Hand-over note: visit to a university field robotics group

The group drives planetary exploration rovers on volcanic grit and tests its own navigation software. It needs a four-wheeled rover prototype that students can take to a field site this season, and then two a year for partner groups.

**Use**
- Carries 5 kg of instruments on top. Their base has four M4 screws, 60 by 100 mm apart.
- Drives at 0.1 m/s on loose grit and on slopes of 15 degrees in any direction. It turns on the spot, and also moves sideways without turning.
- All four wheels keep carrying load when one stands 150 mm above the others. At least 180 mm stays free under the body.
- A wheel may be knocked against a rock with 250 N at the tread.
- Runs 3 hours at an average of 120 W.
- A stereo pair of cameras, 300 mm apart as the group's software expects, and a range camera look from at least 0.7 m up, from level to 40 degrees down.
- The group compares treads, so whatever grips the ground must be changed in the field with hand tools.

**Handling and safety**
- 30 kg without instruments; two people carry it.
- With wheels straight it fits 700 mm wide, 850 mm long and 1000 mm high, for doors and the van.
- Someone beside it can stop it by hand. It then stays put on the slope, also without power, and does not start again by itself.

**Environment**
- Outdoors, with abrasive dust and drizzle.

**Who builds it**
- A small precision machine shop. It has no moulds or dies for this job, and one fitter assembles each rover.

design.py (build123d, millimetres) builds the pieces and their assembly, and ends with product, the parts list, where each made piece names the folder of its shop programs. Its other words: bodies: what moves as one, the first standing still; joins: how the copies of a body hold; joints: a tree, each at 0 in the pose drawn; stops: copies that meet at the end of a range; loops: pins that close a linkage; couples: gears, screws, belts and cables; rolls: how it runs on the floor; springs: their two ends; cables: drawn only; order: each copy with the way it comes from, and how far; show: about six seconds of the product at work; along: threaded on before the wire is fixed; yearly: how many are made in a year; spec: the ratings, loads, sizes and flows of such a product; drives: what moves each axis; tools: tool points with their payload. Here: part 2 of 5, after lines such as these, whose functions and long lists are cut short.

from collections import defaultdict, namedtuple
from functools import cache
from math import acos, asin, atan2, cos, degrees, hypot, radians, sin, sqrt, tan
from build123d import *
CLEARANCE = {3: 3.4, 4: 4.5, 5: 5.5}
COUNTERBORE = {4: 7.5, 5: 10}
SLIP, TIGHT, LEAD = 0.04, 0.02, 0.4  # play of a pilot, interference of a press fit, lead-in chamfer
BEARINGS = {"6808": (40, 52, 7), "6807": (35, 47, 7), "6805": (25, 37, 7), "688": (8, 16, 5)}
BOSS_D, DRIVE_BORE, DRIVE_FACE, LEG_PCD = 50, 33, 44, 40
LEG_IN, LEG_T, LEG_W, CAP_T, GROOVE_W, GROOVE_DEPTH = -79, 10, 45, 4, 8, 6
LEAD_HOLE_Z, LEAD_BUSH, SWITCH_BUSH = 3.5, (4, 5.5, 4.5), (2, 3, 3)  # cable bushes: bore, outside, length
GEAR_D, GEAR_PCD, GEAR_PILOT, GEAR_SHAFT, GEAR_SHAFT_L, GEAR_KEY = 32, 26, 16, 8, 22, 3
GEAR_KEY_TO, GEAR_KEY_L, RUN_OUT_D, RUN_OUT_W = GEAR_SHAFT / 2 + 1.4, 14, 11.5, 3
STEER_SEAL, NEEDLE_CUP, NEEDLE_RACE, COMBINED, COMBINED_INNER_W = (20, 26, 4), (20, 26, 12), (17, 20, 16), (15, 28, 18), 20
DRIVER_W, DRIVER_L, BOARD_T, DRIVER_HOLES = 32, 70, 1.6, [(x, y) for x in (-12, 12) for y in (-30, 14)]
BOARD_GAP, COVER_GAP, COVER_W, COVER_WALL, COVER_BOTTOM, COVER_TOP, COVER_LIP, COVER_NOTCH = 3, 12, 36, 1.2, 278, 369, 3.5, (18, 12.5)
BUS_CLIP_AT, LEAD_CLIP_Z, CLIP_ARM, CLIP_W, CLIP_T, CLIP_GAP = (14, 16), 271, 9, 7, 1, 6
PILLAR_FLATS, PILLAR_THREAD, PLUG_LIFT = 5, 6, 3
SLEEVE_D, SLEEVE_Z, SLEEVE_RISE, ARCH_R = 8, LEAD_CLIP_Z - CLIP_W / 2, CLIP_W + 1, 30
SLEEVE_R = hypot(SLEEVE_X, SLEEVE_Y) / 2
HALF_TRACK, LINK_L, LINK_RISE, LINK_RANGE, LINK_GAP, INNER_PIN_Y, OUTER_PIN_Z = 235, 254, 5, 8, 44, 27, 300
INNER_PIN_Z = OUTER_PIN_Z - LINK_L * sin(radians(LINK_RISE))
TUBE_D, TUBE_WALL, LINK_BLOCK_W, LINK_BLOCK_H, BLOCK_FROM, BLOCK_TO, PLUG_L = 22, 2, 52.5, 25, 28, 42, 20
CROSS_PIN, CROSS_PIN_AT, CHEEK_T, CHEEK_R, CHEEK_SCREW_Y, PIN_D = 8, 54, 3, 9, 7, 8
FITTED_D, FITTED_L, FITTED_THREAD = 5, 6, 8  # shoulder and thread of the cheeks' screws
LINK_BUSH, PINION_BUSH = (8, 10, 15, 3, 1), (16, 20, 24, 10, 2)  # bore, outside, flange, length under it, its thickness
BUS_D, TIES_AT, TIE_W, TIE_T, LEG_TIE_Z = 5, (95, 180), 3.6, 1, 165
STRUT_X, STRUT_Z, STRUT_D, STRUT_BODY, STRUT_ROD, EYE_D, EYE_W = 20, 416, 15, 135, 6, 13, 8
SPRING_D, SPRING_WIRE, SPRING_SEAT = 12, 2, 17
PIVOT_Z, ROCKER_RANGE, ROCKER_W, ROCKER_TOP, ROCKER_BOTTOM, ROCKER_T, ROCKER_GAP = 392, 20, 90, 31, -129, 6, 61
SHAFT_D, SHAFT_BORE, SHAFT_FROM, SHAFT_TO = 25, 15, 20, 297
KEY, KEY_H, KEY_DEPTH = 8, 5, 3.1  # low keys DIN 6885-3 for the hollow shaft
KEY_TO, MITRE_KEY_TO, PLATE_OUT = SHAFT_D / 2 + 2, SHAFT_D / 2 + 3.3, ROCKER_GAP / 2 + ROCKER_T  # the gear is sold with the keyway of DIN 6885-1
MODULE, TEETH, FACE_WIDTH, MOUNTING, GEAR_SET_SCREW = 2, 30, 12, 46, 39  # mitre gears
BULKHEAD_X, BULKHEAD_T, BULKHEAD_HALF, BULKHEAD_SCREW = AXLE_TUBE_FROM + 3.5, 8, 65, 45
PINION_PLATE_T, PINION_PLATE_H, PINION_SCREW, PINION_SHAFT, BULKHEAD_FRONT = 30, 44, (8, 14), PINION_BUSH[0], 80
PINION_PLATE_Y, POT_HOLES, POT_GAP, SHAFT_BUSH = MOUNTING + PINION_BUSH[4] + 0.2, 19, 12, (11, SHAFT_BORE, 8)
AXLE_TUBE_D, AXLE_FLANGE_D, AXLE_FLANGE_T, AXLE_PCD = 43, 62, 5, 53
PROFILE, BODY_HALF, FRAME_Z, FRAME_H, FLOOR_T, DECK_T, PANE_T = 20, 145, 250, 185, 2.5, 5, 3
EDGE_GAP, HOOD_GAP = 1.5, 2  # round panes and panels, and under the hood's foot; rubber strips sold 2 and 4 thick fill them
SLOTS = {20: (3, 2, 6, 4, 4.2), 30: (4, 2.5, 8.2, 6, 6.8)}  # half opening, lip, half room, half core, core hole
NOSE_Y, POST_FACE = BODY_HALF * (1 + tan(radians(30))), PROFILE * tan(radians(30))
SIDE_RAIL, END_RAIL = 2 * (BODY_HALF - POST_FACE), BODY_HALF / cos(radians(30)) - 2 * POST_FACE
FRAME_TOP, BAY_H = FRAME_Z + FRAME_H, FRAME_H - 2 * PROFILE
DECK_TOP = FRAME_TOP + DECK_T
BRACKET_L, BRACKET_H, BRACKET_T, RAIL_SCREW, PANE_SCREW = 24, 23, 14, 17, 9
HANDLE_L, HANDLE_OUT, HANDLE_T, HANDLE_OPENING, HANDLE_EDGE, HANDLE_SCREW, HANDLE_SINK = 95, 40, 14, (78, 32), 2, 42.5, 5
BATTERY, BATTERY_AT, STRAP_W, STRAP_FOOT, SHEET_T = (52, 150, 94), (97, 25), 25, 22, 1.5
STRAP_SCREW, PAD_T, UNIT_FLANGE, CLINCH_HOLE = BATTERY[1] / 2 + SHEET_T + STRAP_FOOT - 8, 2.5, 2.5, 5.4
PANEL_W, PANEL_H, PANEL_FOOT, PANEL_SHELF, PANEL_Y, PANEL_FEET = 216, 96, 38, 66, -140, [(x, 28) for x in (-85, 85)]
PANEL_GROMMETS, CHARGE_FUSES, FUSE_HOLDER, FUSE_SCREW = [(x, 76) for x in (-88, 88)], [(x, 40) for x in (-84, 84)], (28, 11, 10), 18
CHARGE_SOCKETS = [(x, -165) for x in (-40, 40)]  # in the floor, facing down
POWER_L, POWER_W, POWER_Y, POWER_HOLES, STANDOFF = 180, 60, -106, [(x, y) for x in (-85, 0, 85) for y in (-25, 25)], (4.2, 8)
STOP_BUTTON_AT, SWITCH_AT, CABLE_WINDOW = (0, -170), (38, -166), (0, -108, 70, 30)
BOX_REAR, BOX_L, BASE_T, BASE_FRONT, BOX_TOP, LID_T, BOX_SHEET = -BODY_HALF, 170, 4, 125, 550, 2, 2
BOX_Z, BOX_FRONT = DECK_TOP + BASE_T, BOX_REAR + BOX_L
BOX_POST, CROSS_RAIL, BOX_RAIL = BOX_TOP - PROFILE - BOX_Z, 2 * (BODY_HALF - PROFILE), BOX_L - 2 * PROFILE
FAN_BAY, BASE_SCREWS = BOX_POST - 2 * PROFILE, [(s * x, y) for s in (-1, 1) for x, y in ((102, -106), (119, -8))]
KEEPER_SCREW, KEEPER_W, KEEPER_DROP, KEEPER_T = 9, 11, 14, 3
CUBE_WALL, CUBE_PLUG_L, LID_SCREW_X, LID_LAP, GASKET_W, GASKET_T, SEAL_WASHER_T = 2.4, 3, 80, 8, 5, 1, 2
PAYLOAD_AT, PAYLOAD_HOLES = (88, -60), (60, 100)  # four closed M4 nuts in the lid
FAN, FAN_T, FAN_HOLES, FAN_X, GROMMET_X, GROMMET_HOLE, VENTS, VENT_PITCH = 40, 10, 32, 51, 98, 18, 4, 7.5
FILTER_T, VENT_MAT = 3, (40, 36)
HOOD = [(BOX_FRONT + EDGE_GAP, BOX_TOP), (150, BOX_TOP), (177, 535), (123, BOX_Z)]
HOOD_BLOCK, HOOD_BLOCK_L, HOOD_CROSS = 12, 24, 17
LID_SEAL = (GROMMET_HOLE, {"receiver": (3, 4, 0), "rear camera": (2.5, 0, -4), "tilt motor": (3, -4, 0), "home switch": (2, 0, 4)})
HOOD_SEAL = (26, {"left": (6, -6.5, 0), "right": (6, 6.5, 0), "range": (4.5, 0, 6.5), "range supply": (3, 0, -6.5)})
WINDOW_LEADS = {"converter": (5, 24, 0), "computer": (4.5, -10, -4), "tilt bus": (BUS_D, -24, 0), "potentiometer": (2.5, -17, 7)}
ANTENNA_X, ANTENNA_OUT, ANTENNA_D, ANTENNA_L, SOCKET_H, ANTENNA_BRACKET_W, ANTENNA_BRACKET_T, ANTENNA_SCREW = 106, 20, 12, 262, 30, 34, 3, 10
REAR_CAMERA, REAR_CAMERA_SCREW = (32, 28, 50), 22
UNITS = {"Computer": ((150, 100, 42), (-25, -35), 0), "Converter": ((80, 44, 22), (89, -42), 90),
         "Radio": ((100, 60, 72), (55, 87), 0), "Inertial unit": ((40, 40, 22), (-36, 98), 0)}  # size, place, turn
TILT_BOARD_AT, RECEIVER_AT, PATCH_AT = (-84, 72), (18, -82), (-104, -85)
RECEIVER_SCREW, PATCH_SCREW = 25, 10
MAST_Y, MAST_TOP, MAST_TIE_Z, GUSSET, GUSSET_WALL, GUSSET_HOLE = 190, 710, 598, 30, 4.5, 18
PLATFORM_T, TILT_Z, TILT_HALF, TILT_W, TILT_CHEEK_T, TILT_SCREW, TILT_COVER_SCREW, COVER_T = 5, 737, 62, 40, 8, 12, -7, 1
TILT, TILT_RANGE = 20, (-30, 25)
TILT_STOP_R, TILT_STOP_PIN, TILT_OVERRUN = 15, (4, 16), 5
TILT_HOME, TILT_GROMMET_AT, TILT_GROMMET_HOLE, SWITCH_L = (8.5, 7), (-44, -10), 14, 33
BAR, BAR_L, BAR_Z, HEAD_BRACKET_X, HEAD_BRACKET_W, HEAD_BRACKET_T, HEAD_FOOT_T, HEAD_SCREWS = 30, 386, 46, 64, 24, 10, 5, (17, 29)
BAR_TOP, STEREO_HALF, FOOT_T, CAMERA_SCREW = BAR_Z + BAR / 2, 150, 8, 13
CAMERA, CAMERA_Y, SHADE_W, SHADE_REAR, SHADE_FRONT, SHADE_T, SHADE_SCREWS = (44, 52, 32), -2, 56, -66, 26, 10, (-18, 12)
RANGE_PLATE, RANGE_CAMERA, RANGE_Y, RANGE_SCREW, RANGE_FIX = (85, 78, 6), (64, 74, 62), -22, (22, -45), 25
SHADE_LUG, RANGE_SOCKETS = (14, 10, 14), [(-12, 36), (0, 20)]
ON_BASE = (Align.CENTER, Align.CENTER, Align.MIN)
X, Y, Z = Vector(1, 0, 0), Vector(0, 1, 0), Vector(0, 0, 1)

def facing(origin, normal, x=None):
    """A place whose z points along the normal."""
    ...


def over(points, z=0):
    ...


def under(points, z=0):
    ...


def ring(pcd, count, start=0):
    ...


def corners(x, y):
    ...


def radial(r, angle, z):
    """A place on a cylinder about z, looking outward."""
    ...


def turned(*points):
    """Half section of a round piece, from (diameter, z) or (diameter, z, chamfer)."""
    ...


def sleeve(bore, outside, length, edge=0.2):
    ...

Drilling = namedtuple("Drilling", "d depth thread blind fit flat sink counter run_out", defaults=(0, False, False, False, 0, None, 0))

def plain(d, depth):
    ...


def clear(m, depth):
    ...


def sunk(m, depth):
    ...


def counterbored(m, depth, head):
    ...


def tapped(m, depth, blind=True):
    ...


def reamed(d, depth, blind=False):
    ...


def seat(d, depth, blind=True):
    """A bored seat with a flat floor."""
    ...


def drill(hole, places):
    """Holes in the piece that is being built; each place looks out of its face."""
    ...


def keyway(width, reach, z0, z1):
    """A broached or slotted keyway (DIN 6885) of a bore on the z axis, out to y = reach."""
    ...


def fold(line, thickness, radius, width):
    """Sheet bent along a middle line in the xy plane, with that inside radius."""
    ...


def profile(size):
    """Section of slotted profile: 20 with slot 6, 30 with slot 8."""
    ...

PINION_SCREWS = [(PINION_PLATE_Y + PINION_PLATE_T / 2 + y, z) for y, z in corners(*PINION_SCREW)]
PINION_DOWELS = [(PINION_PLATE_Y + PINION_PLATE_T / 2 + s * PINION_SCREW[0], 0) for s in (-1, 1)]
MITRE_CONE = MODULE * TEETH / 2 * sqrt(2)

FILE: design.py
def make_pinion_plate():
    with BuildPart() as plate:
        Box(2 * BULKHEAD_X, PINION_PLATE_H, PINION_PLATE_T, align=ON_BASE)
        drill(seat(PINION_BUSH[1], PINION_PLATE_T, False), over([(0, 0)], PINION_PLATE_T))
        drill(tapped(3, 7), over([(-POT_HOLES, 0), (POT_HOLES, 0)], PINION_PLATE_T))
        with BuildSketch(), GridLocations(69, 0, 2, 1):
            SlotOverall(PINION_PLATE_H - 12, 20, rotation=90)
        extrude(amount=PINION_PLATE_T, mode=Mode.SUBTRACT)
        drill(tapped(5, 10), [facing((s * BULKHEAD_X, y, z - PINION_PLATE_Y), X * s) for s in (-1, 1) for z, y in PINION_SCREWS])
        drill(reamed(3 - TIGHT, 6, True), [facing((s * BULKHEAD_X, y, z - PINION_PLATE_Y), X * s) for s in (-1, 1) for z, y in PINION_DOWELS])
    return plate.part


PINION_HEAD = PINION_PLATE_Y + PINION_PLATE_T + PINION_BUSH[4] + 0.2


def make_pinion_shaft():
    shaft, end = PINION_SHAFT - SLIP, PINION_HEAD + 9
    with BuildPart() as pinion:
        revolve(turned((0, SHAFT_FROM), (shaft, SHAFT_FROM, LEAD), (shaft, PINION_HEAD), (22, PINION_HEAD), (22, end, LEAD), (0, end)))
        drill(reamed(6, 10, True), over([(0, 0)], end))
        drill(tapped(3, 9, False), [radial(11, 90, PINION_HEAD + 5)])
    return pinion.part


# ---------------------------------------------------------------- body

HEXAGON = [(BODY_HALF, -BODY_HALF), (BODY_HALF, BODY_HALF), (0, NOSE_Y), (-BODY_HALF, BODY_HALF), (-BODY_HALF, -BODY_HALF), (0, -NOSE_Y)]
POST_PLACES = [Pos(x, y) * Rot(0, 0, 150 + 60 * k) for k, (x, y) in enumerate(HEXAGON)]
# A bay's place: x along the rail from its end, y up, z out of the outer face
BAYS = [(Pos(x, y) * Rot(0, 0, 90 + 60 * k) * Pos(POST_FACE, 0) * Rot(90, 0, 0), END_RAIL if k % 3 else SIDE_RAIL) for k, (x, y) in enumerate(HEXAGON)]


def plan(place):
    return place.position.X, place.position.Y


def rail_screws(bay, length):
    return [plan(bay * Pos(x, 0, -PROFILE / 2)) for x in (RAIL_SCREW, length - RAIL_SCREW)]


POST_SCREWS = [plan(place * Pos(POST_FACE, 0)) for place in POST_PLACES]
FRAME_SCREWS = [spot for bay in BAYS for spot in rail_screws(*bay)]
BULKHEAD_FEET, BULKHEAD_HEADS = (corners(BULKHEAD_X + BULKHEAD_T / 2, y) for y in (BULKHEAD_SCREW, BULKHEAD_SCREW - 10))
STRAP_SCREWS = [(x, BATTERY_AT[1] + y) for x, y in corners(BATTERY_AT[0], STRAP_SCREW)]
PANEL_SCREWS = [(x, PANEL_Y + y) for x, y in PANEL_FEET]
TILT_BOARD_SCREWS = [(TILT_BOARD_AT[0] + x, TILT_BOARD_AT[1] + y) for x, y in DRIVER_HOLES]
GUSSET_SCREWS = [(s * (PROFILE / 2 + GUSSET_HOLE), 0) for s in (-1, 1)]


def make_corner_post():
    """Fills a 120 degree corner; its outer edge lies at the origin. Two of its faces are those of a square bar."""
    with BuildPart() as post:
        with BuildSketch():
            Polygon((0, 0), (POST_FACE / 2, -PROFILE / 2), (2 * POST_FACE, 0), (POST_FACE / 2, PROFILE / 2), align=None)
        extrude(amount=FRAME_H)
        drill(tapped(5, 13), over([(POST_FACE, 0)], FRAME_H) + under([(POST_FACE, 0)]))
    return post.part


def make_rail(length):
    core = SLOTS[PROFILE][3]
    with BuildPart() as rail:
        extrude(profile(PROFILE), length)
        drill(clear(4, 2 * core), [radial(core, 90, z) for z in (RAIL_SCREW, length - RAIL_SCREW)])
    return rail.part


def make_side_rail():
    return make_rail(SIDE_RAIL)


def make_end_rail():
    return make_rail(END_RAIL)


def make_corner_bracket():
    """Sits on a rail (y = 0) against a post (x = 0), and takes a panel's corner screw."""
    with BuildPart() as bracket:
        with BuildSketch():
            Polygon((0, 0), (BRACKET_L, 0), (BRACKET_L, 5), (6, BRACKET_H), (0, BRACKET_H), align=None)
        extrude(amount=BRACKET_T / 2, both=True)
        drill(tapped(4, BRACKET_T, False), over([(PANE_SCREW, PANE_SCREW)], BRACKET_T / 2))
        drill(tapped(4, 14.5, False), [facing((RAIL_SCREW, 0, 0), -Y)])
    return bracket.part


def make_floor():
    with BuildPart() as floor:
        with BuildSketch() as outline:
            Polygon(*HEXAGON, align=None)
            fillet(outline.vertices(), 2)
        extrude(amount=FLOOR_T)
        drill(clear(5, FLOOR_T), under(POST_SCREWS))
        drill(clear(4, FLOOR_T), under(FRAME_SCREWS + BULKHEAD_FEET + PANEL_SCREWS + STRAP_SCREWS))
        drill(plain(4, FLOOR_T), under([(0, s * BODY_HALF * 1.2) for s in (-1, 1)]))  # drains
        drill(plain(16.3, FLOOR_T), under(CHARGE_SOCKETS))
    return floor.part


def make_deck():
    with BuildPart() as deck:
        with BuildSketch() as outline:
            Polygon(*HEXAGON, align=None)
            fillet(outline.vertices(), 2)
            with Locations(CABLE_WINDOW[:2]):
                RectangleRounded(*CABLE_WINDOW[2:], 10, mode=Mode.SUBTRACT)
            RectangleRounded(2 * BULKHEAD_X - 24, 140, 10, mode=Mode.SUBTRACT)  # over the gears
            for y, length in ((-70, 44), (81, 66)):  # under the box
                with Locations((-91, y), (91, y)):
                    RectangleRounded(42, length, 5, mode=Mode.SUBTRACT)
        extrude(amount=DECK_T)
        drill(sunk(5, DECK_T), over(POST_SCREWS, DECK_T) + under([(0, MAST_Y)]))
        drill(sunk(4, DECK_T), over(FRAME_SCREWS + BULKHEAD_HEADS, DECK_T))
        drill(tapped(4, DECK_T, False), over(BASE_SCREWS + [(x, MAST_Y) for x, _ in GUSSET_SCREWS], DECK_T))
        drill(plain(DECK_T, DECK_T), over(TILT_BOARD_SCREWS[::2], DECK_T))  # under the tips of the board's screws
        drill(plain(16.3, DECK_T), over([STOP_BUTTON_AT], DECK_T))
        drill(plain(12.3, DECK_T), over([SWITCH_AT], DECK_T))
    return deck.part


def pane_screws(width, height):
    return corners(width / 2 - PANE_SCREW, height / 2 - PANE_SCREW)


def make_end_window():
    with BuildPart() as window:
        with BuildSketch():
            RectangleRounded(END_RAIL - 2 * EDGE_GAP, BAY_H - 2 * EDGE_GAP, 1.5)
        extrude(amount=PANE_T)
        drill(plain(5, PANE_T), over(pane_screws(END_RAIL, BAY_H), PANE_T))
    return window.part


def make_side_window():
    with BuildPart() as window:
        with BuildSketch():
            RectangleRounded(SIDE_RAIL - 2 * EDGE_GAP, BAY_H - 2 * EDGE_GAP, 1.5)
            with Locations((0, PIVOT_Z - FRAME_Z - FRAME_H / 2 + 15)):
                RectangleRounded(AXLE_TUBE_D + 5, AXLE_TUBE_D + 35, 5, mode=Mode.SUBTRACT)  # behind the side plate
        extrude(amount=PANE_T)
        drill(plain(5, PANE_T), over(pane_screws(SIDE_RAIL, BAY_H), PANE_T))
    return window.part


def make_handle():
    """Stands on z = 0, on a side rail."""
    with BuildPart() as handle:
        with BuildSketch(Plane.XZ) as side:
            Rectangle(HANDLE_L, HANDLE_OUT, align=(Align.CENTER, Align.MIN))
            fillet(side.vertices().group_by(Axis.Y)[-1], 3)
            RectangleRounded(HANDLE_OPENING[0], 2 * HANDLE_OPENING[1], 6, mode=Mode.SUBTRACT)
        extrude(amount=HANDLE_T / 2, both=True)
        fillet([edge for face in handle.faces().filter_by(Axis.Y) for edge in face.edges()], HANDLE_EDGE)
        drill(counterbored(4, HANDLE_OUT, HANDLE_SINK), over([(-HANDLE_SCREW, 0), (HANDLE_SCREW, 0)], HANDLE_OUT))
    return handle.part


def make_battery_tray():
    half, floor = (BATTERY[0] + SHEET_T) / 2 + 0.3, SHEET_T / 2
    with BuildPart() as tray:
        fold([(-half, 18), (-half, floor), (half, floor), (half, 18)], SHEET_T, SHEET_T, BATTERY[1] + 2 * (SHEET_T + STRAP_FOOT))
        drill(clear(4, SHEET_T), [facing((0, SHEET_T, s * STRAP_SCREW), Y) for s in (-1, 1)])
    return tray.part


def make_battery_strap():
    half, foot, top = (BATTERY[1] + SHEET_T) / 2, SHEET_T / 2, BATTERY[2] + PAD_T + SHEET_T / 2
    end = BATTERY[1] / 2 + SHEET_T + STRAP_FOOT
    with BuildPart() as strap:
        fold([(-end, foot), (-half, foot), (-half, top), (half, top), (half, foot), (end, foot)], SHEET_T, SHEET_T, STRAP_W)
        drill(plain(CLINCH_HOLE, SHEET_T), [facing((s * STRAP_SCREW, SHEET_T, 0), Y) for s in (-1, 1)])
    return strap.part


FUSE_SCREWS = [(x + s * FUSE_SCREW, y) for x, y in CHARGE_FUSES for s in (-1, 1)]


def make_power_panel():
    """A channel along z: its face lies on x = 0, its foot on y = 0; the power board lies on its upper flange."""
    middle = SHEET_T / 2
    face = lambda spots: [facing((0, y, z), -X) for z, y in spots]
    with BuildPart() as panel:
        fold([(PANEL_FOOT, middle), (middle, middle), (middle, PANEL_H - middle), (PANEL_SHELF, PANEL_H - middle)], SHEET_T, SHEET_T, PANEL_W)
        drill(plain(GROMMET_HOLE, SHEET_T), face(PANEL_GROMMETS))
        drill(clear(3, SHEET_T), face(FUSE_SCREWS))
        drill(plain(STANDOFF[0], SHEET_T), [facing((POWER_Y - PANEL_Y + x, PANEL_H, z), Y) for z, x in POWER_HOLES])
        drill(plain(CLINCH_HOLE, SHEET_T), [facing((x, 0, z), -Y) for z, x in PANEL_FEET])
    return panel.part


def make_power_board():
    with BuildPart() as board:
        Box(POWER_L, POWER_W, BOARD_T, align=ON_BASE)
        drill(plain(3.2, BOARD_T), over(POWER_HOLES, BOARD_T))
    return board.part


# ---------------------------------------------------------------- top box and hood

BOX_POSTS = [(x, BOX_REAR + BOX_L / 2 + y) for x, y in corners(BODY_HALF - PROFILE / 2, (BOX_L - PROFILE) / 2)]
REAR_BAY, FRONT_BAY = (facing((s * CROSS_RAIL / 2, y, 0), Y * s, X * -s) for s, y in ((-1, BOX_REAR), (1, BOX_FRONT)))
BOX_BAYS = [facing((s * BODY_HALF, BOX_REAR + BOX_L / 2 - s * BOX_RAIL / 2, 0), X * s, Y * s) for s in (-1, 1)]
REAR_SCREWS = rail_screws(REAR_BAY, CROSS_RAIL)
BOX_SIDE_SCREWS = [spot for bay in BOX_BAYS for spot in rail_screws(bay, BOX_RAIL)]
HOOD_HALF = BODY_HALF - PANE_T
HOOD_SLOPE = (Vector(*HOOD[2]) - Vector(*HOOD[3])).normalized()
HOOD_FRONT = Vector(HOOD_SLOPE.Y, -HOOD_SLOPE.X)
# Where each block's cross screw enters, as (y, z), and the way it looks
HOOD_FEET = [(Vector(y, BOX_Z - BASE_T), Vector(0, -1), BASE_T) for y in (48, 100)]
HOOD_FIXES = [(Vector(y, BOX_TOP), Vector(0, 1), PANE_T) for y in (48, 134)] + [(Vector(*HOOD[2]) - HOOD_SLOPE * 22, HOOD_FRONT, PANE_T)]
HOOD_BLOCKS = [(spot - way * (skin + HOOD_BLOCK / 2), way) for spot, way, skin in HOOD_FEET + HOOD_FIXES]
RECEIVER_SCREWS = [(RECEIVER_AT[0], RECEIVER_AT[1] + s * RECEIVER_SCREW) for s in (-1, 1)]
PATCH_SCREWS = [(PATCH_AT[0], PATCH_AT[1] + s * PATCH_SCREW) for s in (-1, 1)]
LID_Y = BOX_REAR + (BOX_L + LID_LAP + 1) / 2
LID_SCREWS = [(x, BOX_REAR + BOX_L / 2 + y) for x, y in corners(LID_SCREW_X, (BOX_L - PROFILE) / 2) + [(s * (BODY_HALF - PROFILE / 2), 0) for s in (-1, 1)]]
PAYLOAD_NUTS = [(PAYLOAD_AT[0] + x, PAYLOAD_AT[1] + y) for x, y in corners(PAYLOAD_HOLES[0] / 2, PAYLOAD_HOLES[1] / 2)]
LID_SEAL_AT, HOOD_SEAL_AT = (-78, -20), Vector(*HOOD[3]) + HOOD_SLOPE * 42  # the mast's cables enter under the hood's overhang


def unit_place(name):
    _, spot, turn = UNITS[name]
    return Pos(*spot) * Rot(0, 0, turn)


def unit_screws(size):
    return [(s * (size[0] / 2 + 5), 0) for s in (-1, 1)] if size[0] < 100 else corners(size[0] / 2 + 5, size[1] / 2 - 15)


def make_box_base():
    units = [plan(unit_place(name) * Pos(x, y)) for name in UNITS for x, y in unit_screws(UNITS[name][0])]
    with BuildPart() as base:
        with BuildSketch():
            with Locations((0, (BOX_REAR + BASE_FRONT) / 2)):
                RectangleRounded(2 * BODY_HALF, BASE_FRONT - BOX_REAR, 2)
            with Locations(CABLE_WINDOW[:2]):
                RectangleRounded(*CABLE_WINDOW[2:], 10, mode=Mode.SUBTRACT)
            for name in ("Computer", "Converter", "Radio"):  # a window under each
                with Locations(unit_place(name)):
                    RectangleRounded(UNITS[name][0][0] - 10, UNITS[name][0][1] - 10, 8, mode=Mode.SUBTRACT)
            with Locations((-66, CABLE_WINDOW[1]), (66, CABLE_WINDOW[1])):
                RectangleRounded(44, 28, 8, mode=Mode.SUBTRACT)
        extrude(amount=BASE_T)
        drill(sunk(5, BASE_T), under(BOX_POSTS))
        drill(sunk(4, BASE_T), under(REAR_SCREWS + BOX_SIDE_SCREWS + [(s * (HOOD_HALF - HOOD_CROSS), p.X) for s in (-1, 1) for p, *_ in HOOD_FEET]))
        drill(clear(4, BASE_T), over(BASE_SCREWS, BASE_T))
        drill(tapped(3, BASE_T, False), over(units + TILT_BOARD_SCREWS, BASE_T))
    return base.part


def make_box_post():
    with BuildPart() as post:
        extrude(profile(PROFILE), BOX_POST)
        drill(tapped(5, 14, False), over([(0, 0)], BOX_POST) + under([(0, 0)]))
    return post.part


def make_box_rail(length):
    """Tapped at its ends for the corner cubes; the heads of its cross screws lie sunk in the slot, under the lid."""
    core = SLOTS[PROFILE][3]
    with BuildPart() as rail:
        extrude(profile(PROFILE), length)
        drill(counterbored(4, PROFILE / 2 + core, PROFILE / 2 - core), [radial(PROFILE / 2, 90, z) for z in (RAIL_SCREW, length - RAIL_SCREW)])
        drill(tapped(5, 11, False), over([(0, 0)], length) + under([(0, 0)]))
    return rail.part


def make_box_cross_rail():
    return make_box_rail(CROSS_RAIL)


def make_box_side_rail():
    return make_box_rail(BOX_RAIL)


CUBE_FACES = [facing(way * PROFILE / 2 + Z * PROFILE / 2, way) for way in (X, Y, Z)]


def make_corner_cube():
    """Joins a post and two rails, with a screw into the end of each."""
    with BuildPart() as cube:
        Box(PROFILE, PROFILE, PROFILE, align=ON_BASE)
        drill(counterbored(5, PROFILE, PROFILE - CUBE_WALL), CUBE_FACES)
    return cube.part


def make_lid():
    """Laps over the hood, and takes the payload beside the receiver."""
    with BuildPart() as lid:
        with BuildSketch():
            with Locations((0, LID_Y)):
                RectangleRounded(2 * BODY_HALF - 1, BOX_L + LID_LAP, 2)
        extrude(amount=LID_T)
        drill(clear(4, LID_T), over(LID_SCREWS, LID_T))
        drill(clear(3, LID_T), over(RECEIVER_SCREWS + PATCH_SCREWS, LID_T))
        drill(plain(CLINCH_HOLE, LID_T), over(PAYLOAD_NUTS, LID_T))
        drill(plain(LID_SEAL[0], LID_T), over([LID_SEAL_AT], LID_T))
    return lid.part


def make_fan_panel():
    with BuildPart() as panel:
        with BuildSketch():
            RectangleRounded(CROSS_RAIL - 2 * EDGE_GAP, FAN_BAY - 2 * EDGE_GAP, 1.5)
            with GridLocations(0, VENT_PITCH, 1, VENTS):
                SlotOverall(28, 3, mode=Mode.SUBTRACT)
        extrude(amount=BOX_SHEET)
        drill(plain(FAN - 4, BOX_SHEET), over([(-FAN_X, 0), (FAN_X, 0)], BOX_SHEET))
        drill(plain(GROMMET_HOLE, BOX_SHEET), over([(-GROMMET_X, 0), (GROMMET_X, 0)], BOX_SHEET))
        drill(clear(3, BOX_SHEET), over([(s * FAN_X + x, y) for s in (-1, 1) for x, y in corners(FAN_HOLES / 2, FAN_HOLES / 2)], BOX_SHEET))
        drill(clear(4, BOX_SHEET), over(pane_screws(CROSS_RAIL, FAN_BAY), BOX_SHEET))
    return panel.part


def make_panel_keeper():
    """Its tongue reaches down before the fan panel's upper edge."""
    with BuildPart() as keeper:
        with BuildSketch():
            SlotCenterToCenter(2 * KEEPER_SCREW, KEEPER_W)
            with Locations((0, -KEEPER_DROP / 2)):
                RectangleRounded(KEEPER_W, KEEPER_DROP, 2)
        extrude(amount=KEEPER_T)
        drill(clear(4, KEEPER_T), over([(-KEEPER_SCREW, 0), (KEEPER_SCREW, 0)], KEEPER_T))
    return keeper.part


def make_box_panel():
    with BuildPart() as panel:
        with BuildSketch():
            RectangleRounded(BOX_RAIL - 2 * EDGE_GAP, BOX_POST - 2 * EDGE_GAP, 1.5)
        extrude(amount=BOX_SHEET)
        drill(clear(4, BOX_SHEET), over(pane_screws(BOX_RAIL, BOX_POST), BOX_SHEET))
    return panel.part


def make_hood_side():
    with BuildPart() as side:
        with BuildSketch() as outline:
            Polygon(*HOOD[::-1], (HOOD[0][0], BOX_Z), align=None)
            fillet([v for v in outline.vertices() if v.X >= HOOD[1][0]], 3 * PANE_T)
        extrude(amount=PANE_T / 2, both=True)
        drill(plain(5, PANE_T), over([(p.X, p.Y) for p, _ in HOOD_BLOCKS], PANE_T / 2))
    return side.part


def inset(line, depth):
    """An open line moved to its right."""
    ways = [(Vector(*b) - Vector(*a)).normalized() for a, b in zip(line, line[1:])]
    rights = [Vector(w.Y, -w.X) for w in (ways[0], *ways, ways[-1])]
    moved = [Vector(*p) + (a + b) * (depth / (1 + a.dot(b))) for p, a, b in zip(line, rights, rights[1:])]
    return [(p.X, p.Y) for p in moved]


HOOD_FOOT = Vector(*HOOD[3]) + HOOD_SLOPE * HOOD_GAP


def hood_fold(width):
    fold(inset([*HOOD[:3], (HOOD_FOOT.X, HOOD_FOOT.Y)], PANE_T / 2), PANE_T, 2 * PANE_T, width)


def make_hood():
    """Roof and front in one pane, bent hot."""
    with BuildPart() as hood:
        hood_fold(2 * (HOOD_HALF - EDGE_GAP))
        drill(plain(5, PANE_T), [facing(p + Z * s * (HOOD_HALF - HOOD_CROSS), way) for s in (-1, 1) for p, way, _ in HOOD_FIXES])
        drill(plain(HOOD_SEAL[0], PANE_T), [facing(HOOD_SEAL_AT, HOOD_FRONT)])
    return hood.part


def make_hood_block():
    with BuildPart() as block:
        Box(HOOD_BLOCK, HOOD_BLOCK, HOOD_BLOCK_L, align=ON_BASE)
        drill(tapped(4, 8), under([(0, 0)]))
        drill(tapped(4, HOOD_BLOCK, False), [radial(HOOD_BLOCK / 2, 0, HOOD_CROSS)])
    return block.part


ANTENNA_RISE = 15


def make_antenna_bracket():
    """Its back lies on x = 0, its screws on y = 0."""
    t = ANTENNA_BRACKET_T
    with BuildPart() as bracket:
        fold([(t / 2, -9), (t / 2, ANTENNA_RISE - t / 2), (ANTENNA_OUT + 12, ANTENNA_RISE - t / 2)], t, t, ANTENNA_BRACKET_W)
        drill(clear(4, t), [facing((t, 0, s * ANTENNA_SCREW), X) for s in (-1, 1)])
        drill(plain(10.3, t), [facing((ANTENNA_OUT, ANTENNA_RISE, 0), Y)])
    return bracket.part


# ---------------------------------------------------------------- mast and head

TILT_CHEEK_X, TILT_DROP = TILT_HALF - TILT_CHEEK_T / 2, TILT_Z - MAST_TOP - PLATFORM_T
TILT_COVER_SCREWS = [facing((s * TILT_W / 2, TILT_COVER_SCREW, 0), X * s) for s in (-1, 1)]
TILT_GROMMET = facing((-TILT_W / 2 - COVER_T, TILT_GROMMET_AT[1], TILT_GROMMET_AT[0]), -X)
CAMERA_SCREWS = [(-CAMERA_SCREW, 0), (CAMERA_SCREW, 0)]
RANGE_SCREWS, RANGE_FIXES = [(s * RANGE_SCREW[0], RANGE_SCREW[1]) for s in (-1, 1)], [(-RANGE_FIX, 0), (RANGE_FIX, 0)]


def make_mast():
    with BuildPart() as mast:
        extrude(profile(PROFILE), MAST_TOP - DECK_TOP)
        drill(tapped(5, 14, False), over([(0, 0)], MAST_TOP - DECK_TOP) + under([(0, 0)]))
    return mast.part


def make_platform():
    with BuildPart() as platform:
        with BuildSketch():
            RectangleRounded(2 * TILT_HALF + 4, TILT_W, 2)
        extrude(amount=PLATFORM_T)
        drill(sunk(5, PLATFORM_T), over([(0, 0)], PLATFORM_T))
        drill(tapped(4, PLATFORM_T, False), over(GUSSET_SCREWS, PLATFORM_T))
        drill(clear(4, PLATFORM_T), under(corners(TILT_CHEEK_X, TILT_SCREW)))
    return platform.part


def tilt_cheek():
    with BuildSketch() as side:
        with Locations((0, -TILT_DROP)):
            Rectangle(TILT_W, TILT_DROP + TILT_W / 2, align=(Align.CENTER, Align.MIN))
        fillet(side.vertices().group_by(Axis.Y)[-1], 3.5)
    extrude(side.sketch, TILT_CHEEK_T / 2, both=True)
    drill(tapped(4, 8), [facing((s * TILT_SCREW, -TILT_DROP, 0), -Y) for s in (-1, 1)])
    drill(tapped(3, 6), TILT_COVER_SCREWS)


def make_motor_cheek():
    with BuildPart() as cheek:
        tilt_cheek()
        drill(seat(GEAR_PILOT, TILT_CHEEK_T, False), under([(0, 0)], -TILT_CHEEK_T / 2))
        drill(sunk(3, TILT_CHEEK_T), over(ring(GEAR_PCD, 4), TILT_CHEEK_T / 2))
    return cheek.part


def make_idler_cheek():
    """The head's stop pin runs in the groove in its outer face."""
    _, outside, width = BEARINGS["688"]
    back, forward = (90 + TILT + end + s * TILT_OVERRUN for end, s in zip(TILT_RANGE, (-1, 1)))
    with BuildPart() as cheek:
        tilt_cheek()
        with BuildSketch(Plane.XY.offset(TILT_CHEEK_T / 2)):
            SlotArc(Edge.make_circle(TILT_STOP_R, start_angle=back, end_angle=forward), TILT_STOP_PIN[0] + 0.5)
        extrude(amount=-4.5, mode=Mode.SUBTRACT)
        drill(seat(outside - TIGHT / 2, width), under([(0, 0)], -TILT_CHEEK_T / 2))
        drill(plain(12, TILT_CHEEK_T - width), under([(0, 0)], width - TILT_CHEEK_T / 2))
        drill(plain(3.1, TILT_CHEEK_T), on(Rot(0, 0, TILT), under([TILT_HOME], -TILT_CHEEK_T / 2)))  # for the home switch
    return cheek.part


def make_tilt_cover():
    half = (TILT_W + COVER_T) / 2
    with BuildPart() as cover:
        fold([(-half, -TILT_DROP), (-half, half), (half, half), (half, -TILT_DROP)], COVER_T, 3, 2 * TILT_HALF)
        drill(clear(3, COVER_T), [Pos(0, 0, s * TILT_CHEEK_X) * p * Pos(0, 0, COVER_T) for s in (-1, 1) for p in TILT_COVER_SCREWS])
        drill(plain(TILT_GROMMET_HOLE, COVER_T), [TILT_GROMMET])
    return cover.part


def make_idler_pin():
    length = HEAD_BRACKET_X + HEAD_BRACKET_T + 2 - TILT_HALF + TILT_CHEEK_T
    with BuildPart() as pin:
        revolve(turned((0, -2), (10, -2, 0.3), (10, 0), (GEAR_SHAFT - SLIP / 2, 0), (GEAR_SHAFT - SLIP / 2, length, LEAD), (0, length)))
    return pin.part


def make_head_bracket():
    """Keyed on the tilt axis (z); its foot lies under the bar."""
    top = BAR_Z - BAR / 2
    with BuildPart() as bracket:
        with BuildSketch():
            Circle(HEAD_BRACKET_W / 2)
            Rectangle(HEAD_BRACKET_W, top, align=(Align.CENTER, Align.MIN))
        extrude(amount=HEAD_BRACKET_T)
        with Locations((0, top - HEAD_FOOT_T / 2, 0)):
            Box(HEAD_BRACKET_W, HEAD_FOOT_T, HEAD_SCREWS[1] + 6, align=ON_BASE)
        drill(reamed(GEAR_SHAFT, HEAD_BRACKET_T), under([(0, 0)]))
        keyway(GEAR_KEY, GEAR_KEY_TO, 0, HEAD_BRACKET_T)
        drill(plain(4.1, HEAD_BRACKET_T), under([TILT_HOME]))  # for the home magnet
        drill(reamed(TILT_STOP_PIN[0] - TIGHT, HEAD_BRACKET_T), under([(0, TILT_STOP_R)]))  # for the stop pin
        drill(tapped(4, 9, False), [radial(HEAD_BRACKET_W / 2, -90, HEAD_BRACKET_T / 2)])
        drill(clear(4, HEAD_FOOT_T), [facing((0, top, z), Y) for z in HEAD_SCREWS])
    return bracket.part


def make_camera_bar():
    core = SLOTS[BAR][3]
    with BuildPart() as bar:
        extrude(profile(BAR), BAR_L / 2, both=True)
        drill(clear(4, 2 * core), [radial(core, 90, s * STEREO_HALF + x) for s in (-1, 1) for x, _ in CAMERA_SCREWS])
    return bar.part


def make_camera_foot():
    with BuildPart() as foot:
        Box(CAMERA[0], BAR, FOOT_T, align=ON_BASE)
        drill(clear(4, FOOT_T), over(CAMERA_SCREWS, FOOT_T))
    return foot.part


def make_camera_shade():
    """Sits on the camera's top (z = 0): a stepped roof that reaches back over the plug, and two cheeks."""
    length, middle, inside = SHADE_FRONT - SHADE_REAR, (SHADE_FRONT + SHADE_REAR) / 2, CAMERA[0] + 1
    with BuildPart() as shade:
        with BuildSketch(Plane.YZ):
            Polygon((SHADE_REAR + 3, 3), (SHADE_REAR + 3, -9), (-34, -9), (-24, 2 - CAMERA[2]), (SHADE_FRONT - 2, 2 - CAMERA[2]), (SHADE_FRONT - 2, 3), align=None)
        extrude(amount=inside / 2 + 3, both=True)
        Box(inside, 2 * length, CAMERA[2], align=(Align.CENTER, Align.CENTER, Align.MAX), mode=Mode.SUBTRACT)
        with BuildSketch(Plane.XY.offset(3)):
            with Locations((0, middle)):
                RectangleRounded(SHADE_W, length, 3)
        extrude(amount=SHADE_T - 3)
        chamfer(shade.edges().group_by(Axis.Z)[-1], 2)
        with Locations((0, -47, 0)):
            Box(inside - 8, 26, SHADE_T - 3, align=ON_BASE, mode=Mode.SUBTRACT)
        with Locations((0, SHADE_REAR + 1, 0)):  # the cable is pushed into this lug from below
            Box(*SHADE_LUG)
            Cylinder(3, SHADE_LUG[1], rotation=(90, 0, 0), mode=Mode.SUBTRACT)
            Box(5, *SHADE_LUG[1:], align=(Align.CENTER, Align.CENTER, Align.MAX), mode=Mode.SUBTRACT)
        drill(Drilling(CLEARANCE[3], SHADE_T, counter=(6.5, 3)), over([(0, y) for y in SHADE_SCREWS], SHADE_T))
    return shade.part


def make_range_plate():
    width, length, t = RANGE_PLATE
    with BuildPart() as plate:
        with BuildSketch():
            with Locations((0, BAR / 2 - length / 2)):
                RectangleRounded(width, length, 3)
        extrude(amount=t)
        drill(sunk(4, t), over(RANGE_FIXES, t) + under(RANGE_SCREWS))
    return plate.part


# ---------------------------------------------------------------- bought parts

HEADS = {"ISO4762": {3: (5.5, 3), 4: (7, 4), 5: (8.5, 5)}, "ISO7380": {3: (5.7, 1.65), 4: (7.6, 2.2), 5: (9.5, 2.75)}}
SCREW_KINDS = {"Cap": "ISO4762", "Button": "ISO7380", "Flat": "ISO10642", "Set": "ISO4026"}


def make_screw(kind, m, length):
    tip, top = [(0, -length), (m, -length, 0.12 * m)], 0
    if kind in ("Cap", "Button"):
        d, top = HEADS[SCREW_KINDS[kind]][m]
        head = [(m, 0), (d, 0), (d, top, 0.1 * m)] if kind == "Cap" else [(m, 0), (d, 0), (d, 0.15 * top), (0.85 * d, 0.6 * top), (0.55 * d, top)]
    else:
        head = [(m, -0.62 * m), (2.24 * m, 0)] if kind == "Flat" else [(m, 0)]
    with BuildPart() as screw:
        revolve(turned(*tip, *head, (0, top)))
        with BuildSketch(Plane.XY.offset(top)):
            RegularPolygon({"Cap": 0.4, "Set": 0.25}.get(kind, 0.3) * m, 6, major_radius=False)
        extrude(amount=-0.4 * m, mode=Mode.SUBTRACT)
    return screw.part


def make_nut(m, flats, height):
    with BuildPart() as nut:
        with BuildSketch():
            RegularPolygon(flats / 2, 6, major_radius=False)
            Circle(m / 2, mode=Mode.SUBTRACT)
        extrude(amount=height)
    return nut.part


def make_round(*points):
    with BuildPart() as part:
        revolve(turned(*points))
    return part.part


def make_sleeve(bore, outside, length):
    return make_round((bore, 0), (outside, 0), (outside, length), (bore, length))

def make_pin(d, length):
    return make_round((0, 0), (d, 0, 0.1 * d), (d, length, 0.1 * d), (0, length))


def make_bearing_ring(size, outer):
    bore, outside, width = BEARINGS[size]
    split, rim = bore + 0.32 * (outside - bore), outside - 0.25 * (outside - bore)
    if not outer:
        return make_round((bore, 0, 0.3), (split, 0), (split, width), (bore, width, 0.3))
    return make_round((split + 0.5, 0.3), (rim, 0.3), (rim, 0), (outside, 0, 0.3), (outside, width, 0.3), (rim, width), (rim, width - 0.3), (split + 0.5, width - 0.3))


def make_combined_ring(outer):
    bore, outside, width = COMBINED
    track, past = NEEDLE_RACE[1], (COMBINED_INNER_W - width) / 2
    if not outer:
        return make_round((bore, -past, 0.3), (track, -past), (track, width + past), (bore, width + past, 0.3))
    return make_round((track + 0.5, 0), (outside, 0, 0.3), (outside, width, 0.3), (track + 0.5, width))


def make_needle_ring(bore, outside, width):
    with BuildPart() as part:
        revolve(sleeve(bore, outside, width, 0.3))
    return part.part


def make_lip_seal(bore, outside, width):  # as fitted: its free lip is smaller than the shaft
    return make_round((bore, width - 1), (bore + 2, 0), (outside, 0), (outside, width), (outside - 2, width), (outside - 2, 1), (bore + 2.5, 1), (bore + 1, width - 0.5))


def make_clip(groove, outside, t, gap):
    with BuildPart() as clip:
        with BuildSketch():
            Circle(outside / 2)
            Circle(groove / 2, mode=Mode.SUBTRACT)
            Rectangle(gap, outside, align=(Align.CENTER, Align.MAX), mode=Mode.SUBTRACT)
        extrude(amount=t)
    return clip.part


def make_fitted_screw():
    shank = FITTED_D - SLIP / 2
    with BuildPart() as screw:
        revolve(turned((0, -FITTED_L - FITTED_THREAD), (4, -FITTED_L - FITTED_THREAD, 0.5), (4, -FITTED_L), (shank, -FITTED_L, 0.2), (shank, 0), (8, 0), (8, 2.2, 0.6), (0, 2.2)))
        with BuildSketch(Plane.XY.offset(2.2)):
            RegularPolygon(1.25, 6, major_radius=False)
        extrude(amount=-1.8, mode=Mode.SUBTRACT)
    return screw.part


def make_cable_clip(cable):
    """P-clip: its screw stands on the z axis, and the cable runs along y."""
    r = cable / 2 + CLIP_T
    with BuildPart() as clip:
        with BuildSketch(Plane.XZ):
            with Locations((CLIP_ARM, 0)):
                Rectangle(CLIP_ARM + CLIP_W / 2, 2 * CLIP_T, align=(Align.MAX, Align.MIN))
            with Locations((CLIP_ARM, r)):
                Circle(r)
                Circle(cable / 2, mode=Mode.SUBTRACT)
        extrude(amount=CLIP_W / 2, both=True)
        drill(clear(3, 2 * CLIP_T), over([(0, 0)], 2 * CLIP_T))
    return clip.part


def make_bush(bore, outside, flange, length, t):  # as pressed in: it is sold 0.05 over its seat
    return make_round((bore, -length), (outside, -length, 0.3), (outside, 0), (flange, 0), (flange, t), (bore, t))


def make_clinch_nut():
    return make_round((4, -0.9), (CLINCH_HOLE, -0.9), (CLINCH_HOLE, 0), (7.9, 0), (7.9, 2), (4, 2))


def make_blind_nut():
    return make_round((4, -1.4), (CLINCH_HOLE, -1.4), (CLINCH_HOLE, 0), (7.9, 0), (7.9, 1.1), (5.2, 1.1), (5.2, 9.8, 0.5), (0, 9.8), (0, 7), (4, 7))


def make_pillar():
    with BuildPart() as pillar:
        with BuildSketch():
            RegularPolygon(PILLAR_FLATS / 2, 6, major_radius=False)
        extrude(amount=COVER_GAP)
        revolve(turned((0, -PILLAR_THREAD), (3, -PILLAR_THREAD, LEAD), (3, 0), (0, 0)))
        drill(tapped(3, PILLAR_THREAD + 1), over([(0, 0)], COVER_GAP))
    return pillar.part


def make_lead_sleeve():
    """Rises along z through its clip, from a half turn toward +x."""
    with BuildPart() as hose:
        with BuildLine(Plane.XZ):
            Line((0, SLEEVE_RISE), (0, 0))
            ThreePointArc((0, 0), (SLEEVE_R, -SLEEVE_R), (2 * SLEEVE_R, 0))
        with BuildSketch(Plane.XY.offset(SLEEVE_RISE)):
            Circle(SLEEVE_D / 2)
            Circle(LEAD_BUSH[0] / 2, mode=Mode.SUBTRACT)
        sweep()
    return hose.part


def make_lead_potting():
    """Fills the foot of the leg's groove round the lead, from the cap's spigot up to its rim."""
    with BuildPart() as potting:
        with BuildSketch():
            Circle(BOSS_D / 2)
            Circle((DRIVE_BORE - SLIP) / 2, mode=Mode.SUBTRACT)
            Rectangle(BOSS_D, GROOVE_W, align=(Align.MAX, Align.CENTER), mode=Mode.INTERSECT)
        extrude(amount=GROOVE_DEPTH)
        drill(plain(LEAD_BUSH[0], BOSS_D / 2), [radial(BOSS_D / 2, 180, LEAD_HOLE_Z)])
    return potting.part


def make_link_tie():
    """Round the tube and the bus cable, which lies toward +y."""
    with BuildPart() as tie:
        with BuildSketch():
            for grown, mode in ((TIE_T, Mode.ADD), (0, Mode.SUBTRACT)):
                big, small, apart = TUBE_D / 2 + grown, BUS_D / 2 + grown, (TUBE_D + BUS_D) / 2
                y = (big - small) / apart
                x = sqrt(1 - y * y)
                Circle(big, mode=mode)
                with Locations((0, apart)):
                    Circle(small, mode=mode)
                Polygon((big * x, big * y), (small * x, apart + small * y), (-small * x, apart + small * y), (-big * x, big * y), align=None, mode=mode)
        extrude(amount=TIE_W / 2, both=True)
    return tie.part


def make_leg_tie():
    with BuildPart() as tie:
        with BuildSketch():
            RectangleRounded(LEG_T + 2 * TIE_T, LEG_W + 2 * TIE_T, TIE_T)
            Rectangle(LEG_T, LEG_W, mode=Mode.SUBTRACT)
        extrude(amount=TIE_W / 2, both=True)
    return tie.part


def make_mast_tie():
    """Round the mast, with a camera's cable at each side and the range camera's two behind it."""
    half = [(PROFILE / 2, PROFILE / 2), (PROFILE / 2 + 6, -5), (PROFILE / 2 + 6, -9), (6, -PROFILE / 2 - 4.5)]
    outline = half[::-1] + [(-x, y) for x, y in half]
    with BuildPart() as tie:
        with BuildSketch():
            Polygon(*outline, align=None)
            offset(amount=TIE_T)
            Polygon(*outline, align=None, mode=Mode.SUBTRACT)
        extrude(amount=TIE_W / 2, both=True)
    return tie.part


def make_window_seal():
    length, width = CABLE_WINDOW[2:]
    with BuildPart() as seal:
        with BuildSketch():
            RectangleRounded(length + 4, width + 4, 12)
        extrude(amount=2)
        with BuildSketch():
            RectangleRounded(length, width, 10)
            RectangleRounded(length - 3, width - 3, 8.5, mode=Mode.SUBTRACT)
        extrude(amount=-BASE_T - DECK_T)
        for d, x, y in WINDOW_LEADS.values():
            drill(plain(d, 2), over([(x, y)], 2))
    return seal.part


def make_key(length):
    with BuildPart() as key:
        with BuildSketch():
            SlotOverall(length, KEY)
        extrude(amount=KEY_H)
    return key.part


def make_gearmotor(gearhead, d, motor, encoder):
    """Gearhead, motor and encoder behind the face z = 0."""
    end = -gearhead - motor - encoder
    with BuildPart() as case:
        revolve(turned((GEAR_SHAFT + 0.2, 2), (GEAR_PILOT - SLIP, 2, 0.3), (GEAR_PILOT - SLIP, 0), (GEAR_D, 0), (GEAR_D, -gearhead, 1), (d, -gearhead),
                       (d, end + encoder), (d - 2, end + encoder), (d - 2, end, 1), (0, end), (0, -12), (12.2, -12), (12.2, -9.9), (GEAR_SHAFT + 0.2, -9.9)))
        drill(tapped(3, 7), over(ring(GEAR_PCD, 4)))
    return case.part


def make_gearmotor_shaft():
    with BuildPart() as shaft:
        revolve(turned((0, -11.9), (12, -11.9), (12, -10), (GEAR_SHAFT - SLIP / 2, -10), (GEAR_SHAFT - SLIP / 2, GEAR_SHAFT_L - 0.5, LEAD), (0, GEAR_SHAFT_L - 0.5)))
        with BuildSketch(Plane.XZ):
            with Locations((0, GEAR_SHAFT_L - 1 - GEAR_KEY_L / 2)):
                SlotOverall(GEAR_KEY_L, GEAR_KEY - 2 * SLIP, rotation=90)
        extrude(amount=-(GEAR_KEY_TO - 0.2))
    return shaft.part


def link_spot(along, swing=0):
    """(y, z) of a point of the lower link."""
    angle = radians(LINK_RISE + swing)
    return INNER_PIN_Y + along * cos(angle), INNER_PIN_Z + along * sin(angle)


def strut_length(swing=0):
    y, z = link_spot(LINK_L - CROSS_PIN_AT, swing)
    return hypot(y - INNER_PIN_Y, z - STRUT_Z)


STRUT_OUT, STRUT_IN, PISTON_L = strut_length(-LINK_RANGE) - strut_length(), strut_length() - strut_length(LINK_RANGE), 8
PISTON_AT = STRUT_BODY - 8 - STRUT_OUT
SPRING_L = PISTON_AT - PISTON_L - SPRING_SEAT


def strut_eye():
    Cylinder(EYE_D / 2, EYE_W, rotation=(0, 90, 0))
    Cylinder(PIN_D / 2, EYE_W, rotation=(0, 90, 0), mode=Mode.SUBTRACT)


def make_strut_cylinder():
    floor, guide = PISTON_AT - PISTON_L - STRUT_IN, PISTON_AT + STRUT_OUT
    with BuildPart() as cylinder:
        strut_eye()
        revolve(turned((0, 5), (7, 5), (7, 14), (STRUT_D, 14, 2), (STRUT_D, STRUT_BODY, 2), (STRUT_ROD + 0.1, STRUT_BODY), (STRUT_ROD + 0.1, guide),
                       (12.5, guide), (12.5, SPRING_SEAT), (7, SPRING_SEAT), (7, floor), (0, floor)))
    return cylinder.part


def make_strut_rod():
    piston = strut_length() - PISTON_AT
    with BuildPart() as rod:
        strut_eye()
        revolve(turned((0, 5), (7, 5), (7, 12), (STRUT_ROD, 12), (STRUT_ROD, piston), (12.4, piston), (12.4, piston + PISTON_L), (0, piston + PISTON_L)))
    return rod.part


def make_mitre_gear(bore):
    """Straight teeth, 20 degrees; the cone's apex is the origin."""
    cone, pressure, backlash = MITRE_CONE, radians(20), 0.2
    toe, involute = 1 - FACE_WIDTH / cone, lambda a: tan(a) - a
    spot = lambda rise, f=1: (2 * f * (cone + rise) / sqrt(2), f * (cone - rise) / sqrt(2))
    flank = []
    for rise in (-1.25, -0.7, 0, 0.6, 1.3):
        r = cone + rise * MODULE
        half = (radians(90) * MODULE + backlash) / 2 / cone - involute(pressure) + involute(acos(min(1, cone * cos(pressure) / r)))
        out = r * cos(half) - cone
        flank.append(Vector((cone + out) / sqrt(2), r * sin(half), (cone - out) / sqrt(2)))
    section = flank + [Vector(p.X, -p.Y, p.Z) for p in flank[::-1]]
    gap = Solid.make_loft([Wire.make_polygon([p * f for p in section]) for f in (toe - 0.03, 1.03)], True)
    heel, front = spot(-2 * MODULE), spot(-2 * MODULE, toe)
    with BuildPart() as gear:
        revolve(turned((bore, front[1]), front, spot(MODULE, toe), spot(MODULE), heel, (44, heel[1]), (44, MOUNTING, 0.8), (bore, MOUNTING)))
        with PolarLocations(0, TEETH):
            add(gap, mode=Mode.SUBTRACT)
        if bore == SHAFT_D:
            keyway(KEY, MITRE_KEY_TO, 0, MOUNTING)
        drill(tapped(5, 22 - bore / 2 + 0.5, False), [radial(22, 90, GEAR_SET_SCREW)])
    return gear.part


def make_potentiometer():
    with BuildPart() as pot:
        with BuildSketch():
            SlotCenterToCenter(2 * POT_HOLES, 10)
        extrude(amount=2)
        Cylinder(11, 15, align=ON_BASE)
        drill(clear(3, 2), over([(-POT_HOLES, 0), (POT_HOLES, 0)], 2))
        drill(plain(6.1, 10), under([(0, 0)]))
    return pot.part


def make_slot_nut(size):
    mouth, lip, room, core, _ = SLOTS[size]
    depth, wide = size / 2 - core - 1, room - 1
    half = [(mouth - 0.1, -lip / 2), (mouth - 0.1, -lip), (wide, -lip), (wide, -lip - 1.5), (core - size / 20 + 0.7, -depth)]
    with BuildPart() as nut:
        with BuildSketch(Plane.YZ):
            Polygon(*half[::-1], *[(-y, z) for y, z in half], align=None)
        extrude(amount=5, both=True)
        drill(tapped(4, depth, False), over([(0, 0)]))
    return nut.part


def make_gusset():
    """Die-cast corner bracket; its legs run along +x and +y."""
    with BuildPart() as gusset:
        with BuildSketch():
            Polygon((0, 0), (GUSSET, 0), (GUSSET, GUSSET_WALL), (GUSSET_WALL, GUSSET), (0, GUSSET), align=None)
        extrude(amount=PROFILE / 2, both=True)
        with Locations((GUSSET_WALL, GUSSET_WALL, 0)):
            Box(GUSSET, GUSSET, PROFILE - 5, align=(Align.MIN, Align.MIN, Align.CENTER), mode=Mode.SUBTRACT)
        drill(clear(4, GUSSET_WALL), [facing((GUSSET_HOLE, 0, 0), -Y), facing((0, GUSSET_HOLE, 0), -X)])
    return gusset.part


def make_bar_cap():
    with BuildPart() as cap:
        with BuildSketch():
            RectangleRounded(BAR, BAR, 1.5)
        extrude(amount=3)
        Cylinder(SLOTS[BAR][4] / 2 + 0.05, 8, align=(Align.CENTER, Align.CENTER, Align.MAX))
    return cap.part


def make_cube_plug():  # its ribs as squeezed into the hole
    ribs = COUNTERBORE[5] + 2 * TIGHT
    return make_round((0, 0), (ribs, 0, LEAD), (ribs, CUBE_PLUG_L), (0, CUBE_PLUG_L))


def grommet_section(hole, wall, bore):
    return turned((bore, 2), (hole + 4, 2, 0.8), (hole + 4, 0), (hole, 0), (hole, -wall), (hole + 2.5, -wall), (hole + 2.5, -wall - 1.5, 0.8), (bore, -wall - 1.5))


def make_grommet(hole, wall):
    with BuildPart() as grommet:
        revolve(grommet_section(hole, wall, hole - 8))
    return grommet.part


def make_cable_seal(hole, leads, wall):
    with BuildPart() as seal:
        revolve(grommet_section(hole, wall, 0))
        for d, x, y in leads.values():
            drill(plain(d, wall + 3.5), over([(x, y)], 2))
    return seal.part


def make_lid_gasket():
    with BuildPart() as gasket:
        with BuildSketch():
            Rectangle(2 * BODY_HALF - 2, BOX_L + LID_LAP - 1)
            offset(amount=-GASKET_W, mode=Mode.SUBTRACT)
        extrude(amount=1.5 * GASKET_T)
    return gasket.part


def make_edging(width, height, gap=0):
    """Rubber strip round a pane or panel, as squeezed into its bay; the gap at the top lets an axle tube in."""
    with BuildPart() as edging:
        with BuildSketch():
            Rectangle(width, height)
            RectangleRounded(width - 2 * EDGE_GAP, height - 2 * EDGE_GAP, 1.5, mode=Mode.SUBTRACT)
            if gap:
                with Locations((0, height / 2)):
                    Rectangle(gap, 4 * EDGE_GAP, mode=Mode.SUBTRACT)
        extrude(amount=PANE_T)
    return edging.part


def make_hood_edging():
    """For one end of the hood; the lid's gasket presses into its top."""
    with BuildPart() as edging:
        hood_fold(EDGE_GAP)
        with Locations((BOX_FRONT, BOX_TOP, 0)):
            Box(2 * LID_LAP, GASKET_T, 2 * EDGE_GAP, mode=Mode.SUBTRACT)
    return edging.part


def make_hood_foot_edging():
    """As squeezed between the hood's sloping foot and the box base."""
    inner = HOOD_FOOT - HOOD_FRONT * PANE_T
    with BuildPart() as edging:
        with BuildSketch():
            Polygon(HOOD[3], (HOOD_FOOT.X, HOOD_FOOT.Y), (inner.X, inner.Y), (HOOD[3][0] - PANE_T / HOOD_FRONT.X, BOX_Z), align=None)
        extrude(amount=HOOD_HALF, both=True)
    return edging.part


def make_hood_side_edging():
    """Between a hood side and the box post behind it."""
    with BuildPart() as edging:
        Box(PANE_T, EDGE_GAP, BOX_TOP - GASKET_T / 2 - BOX_Z, align=(Align.CENTER, Align.MIN, Align.MIN))
    return edging.part


def make_case(size, corner=3):
    """A closed case on z = 0."""
    with BuildPart() as case:
        Box(*size, align=ON_BASE)
        fillet(case.edges().filter_by(Axis.Z), corner)
        chamfer(case.edges().group_by(Axis.Z)[-1], 1)
    return case.part


def make_battery():
    with BuildPart() as battery:
        Box(*BATTERY, align=ON_BASE)
        fillet(battery.edges(), 3)
    return battery.part


def make_battery_pad():
    with BuildPart() as pad:
        Box(STRAP_W, BATTERY[1] - 10, PAD_T + 0.5, align=ON_BASE)
    return pad.part


def make_unit(name):
    """An electronic unit with a mounting flange."""
    size = UNITS[name][0]
    with BuildPart() as unit:
        add(make_case(size))
        Box(size[0] + 20, size[1] - 8, UNIT_FLANGE, align=ON_BASE)
        drill(clear(3, UNIT_FLANGE), over(unit_screws(size), UNIT_FLANGE))
        if name == "Computer":
            with Locations((0, 0, size[2])), GridLocations(9, 0, 15, 1):
                Box(5, size[1], 16, mode=Mode.SUBTRACT)
    return unit.part


def make_fan():
    with BuildPart() as fan:
        with BuildSketch():
            RectangleRounded(FAN, FAN, 3)
            Circle(FAN / 2 - 1.5, mode=Mode.SUBTRACT)
            Circle(9)
            with PolarLocations(14, 7):
                Rectangle(13, 4, rotation=30)
        extrude(amount=FAN_T)
        drill(clear(3, FAN_T), over(corners(FAN_HOLES / 2, FAN_HOLES / 2), FAN_T))
    return fan.part


def make_fan_filter():
    with BuildPart() as frame:
        with BuildSketch():
            RectangleRounded(FAN, FAN, 3)
        extrude(amount=FILTER_T)
        Cylinder(FAN / 2 - 1.5, 1, align=ON_BASE, mode=Mode.SUBTRACT)
        drill(clear(3, FILTER_T), over(corners(FAN_HOLES / 2, FAN_HOLES / 2), FILTER_T))
    return frame.part


def make_vent_filter():
    with BuildPart() as mat:
        Box(*VENT_MAT, FILTER_T, align=ON_BASE)
    return mat.part


def make_fan_guard():
    eyes = corners(FAN_HOLES / 2, FAN_HOLES / 2)
    with BuildPart() as guard:
        with BuildSketch():
            for r in (16, 10.5, 5):
                Circle(r + 0.7)
                Circle(r - 0.7, mode=Mode.SUBTRACT)
            with PolarLocations(13, 4, 45):
                Rectangle(16, 1.4)
            with Locations(*eyes):
                Circle(3.2)
        extrude(amount=1.5)
        drill(clear(3, 1.5), over(eyes, 1.5))
    return guard.part


def make_antenna():
    return make_round((8, 0), (ANTENNA_D, 0), (ANTENNA_D, ANTENNA_L - 20), (ANTENNA_D + 1.5, ANTENNA_L - 20), (ANTENNA_D + 1.5, ANTENNA_L, 1.5),
                      (0, ANTENNA_L), (0, 9), (8, 9))


def make_antenna_socket():
    return make_round((0, -16), (7, -16), (7, -10), (10, -10), (10, 0), (16, 0), (16, 3), (13, 3), (13, SOCKET_H), (8, SOCKET_H), (8, SOCKET_H + 8), (0, SOCKET_H + 8))


def make_stop_button():
    return make_round((0, -32), (14, -32), (14, -12), (16, -12), (16, 0), (20, 0), (20, 4), (12, 4), (12, 8), (24, 8), (25, 20, 2), (0, 21))


def make_main_switch():
    return make_round((0, -24), (10, -24), (10, -10), (12, -10), (12, 0), (16, 0), (16, 7, 1.5), (6, 9), (6, 19, 1.5), (0, 19))


def make_panel_socket():  # with its dust cap shut
    return make_round((0, -14), (13, -14), (13, -9), (16, -9), (16, 0), (21, 0), (21, 2), (18, 2), (18, 5, 1), (0, 5))


def make_charge_fuse():
    with BuildPart() as holder:
        add(make_case(FUSE_HOLDER, 2))
        with BuildSketch():
            SlotCenterToCenter(2 * FUSE_SCREW, 7)
        extrude(amount=2)
        drill(clear(3, 2), over([(-FUSE_SCREW, 0), (FUSE_SCREW, 0)], 2))
    return holder.part


def make_rear_camera():
    """Its flange lies on z = 0; it looks along +z."""
    with BuildPart() as camera:
        add(make_case(REAR_CAMERA, 1.5))
        with Locations((0, 4, 0)):
            Box(2 * REAR_CAMERA_SCREW + 10, PROFILE, 3, align=ON_BASE)
        with Locations((0, 0, REAR_CAMERA[2])):
            Box(1.5, REAR_CAMERA[1], 2, mode=Mode.SUBTRACT)
        drill(clear(4, 3), over([(-REAR_CAMERA_SCREW, 4), (REAR_CAMERA_SCREW, 4)], 3))
    return camera.part


def make_receiver():
    with BuildPart() as receiver:
        Box(54, 104, 20, align=ON_BASE)
        fillet(receiver.edges(), 7)
        with Locations((0, 10, 20)):
            Box(36, 48, 1.5, mode=Mode.SUBTRACT)
        with Locations((0, -52, 10)):
            Box(22, 3, 5, mode=Mode.SUBTRACT)
        drill(tapped(3, 7), under([(0, -RECEIVER_SCREW), (0, RECEIVER_SCREW)]))
    return receiver.part
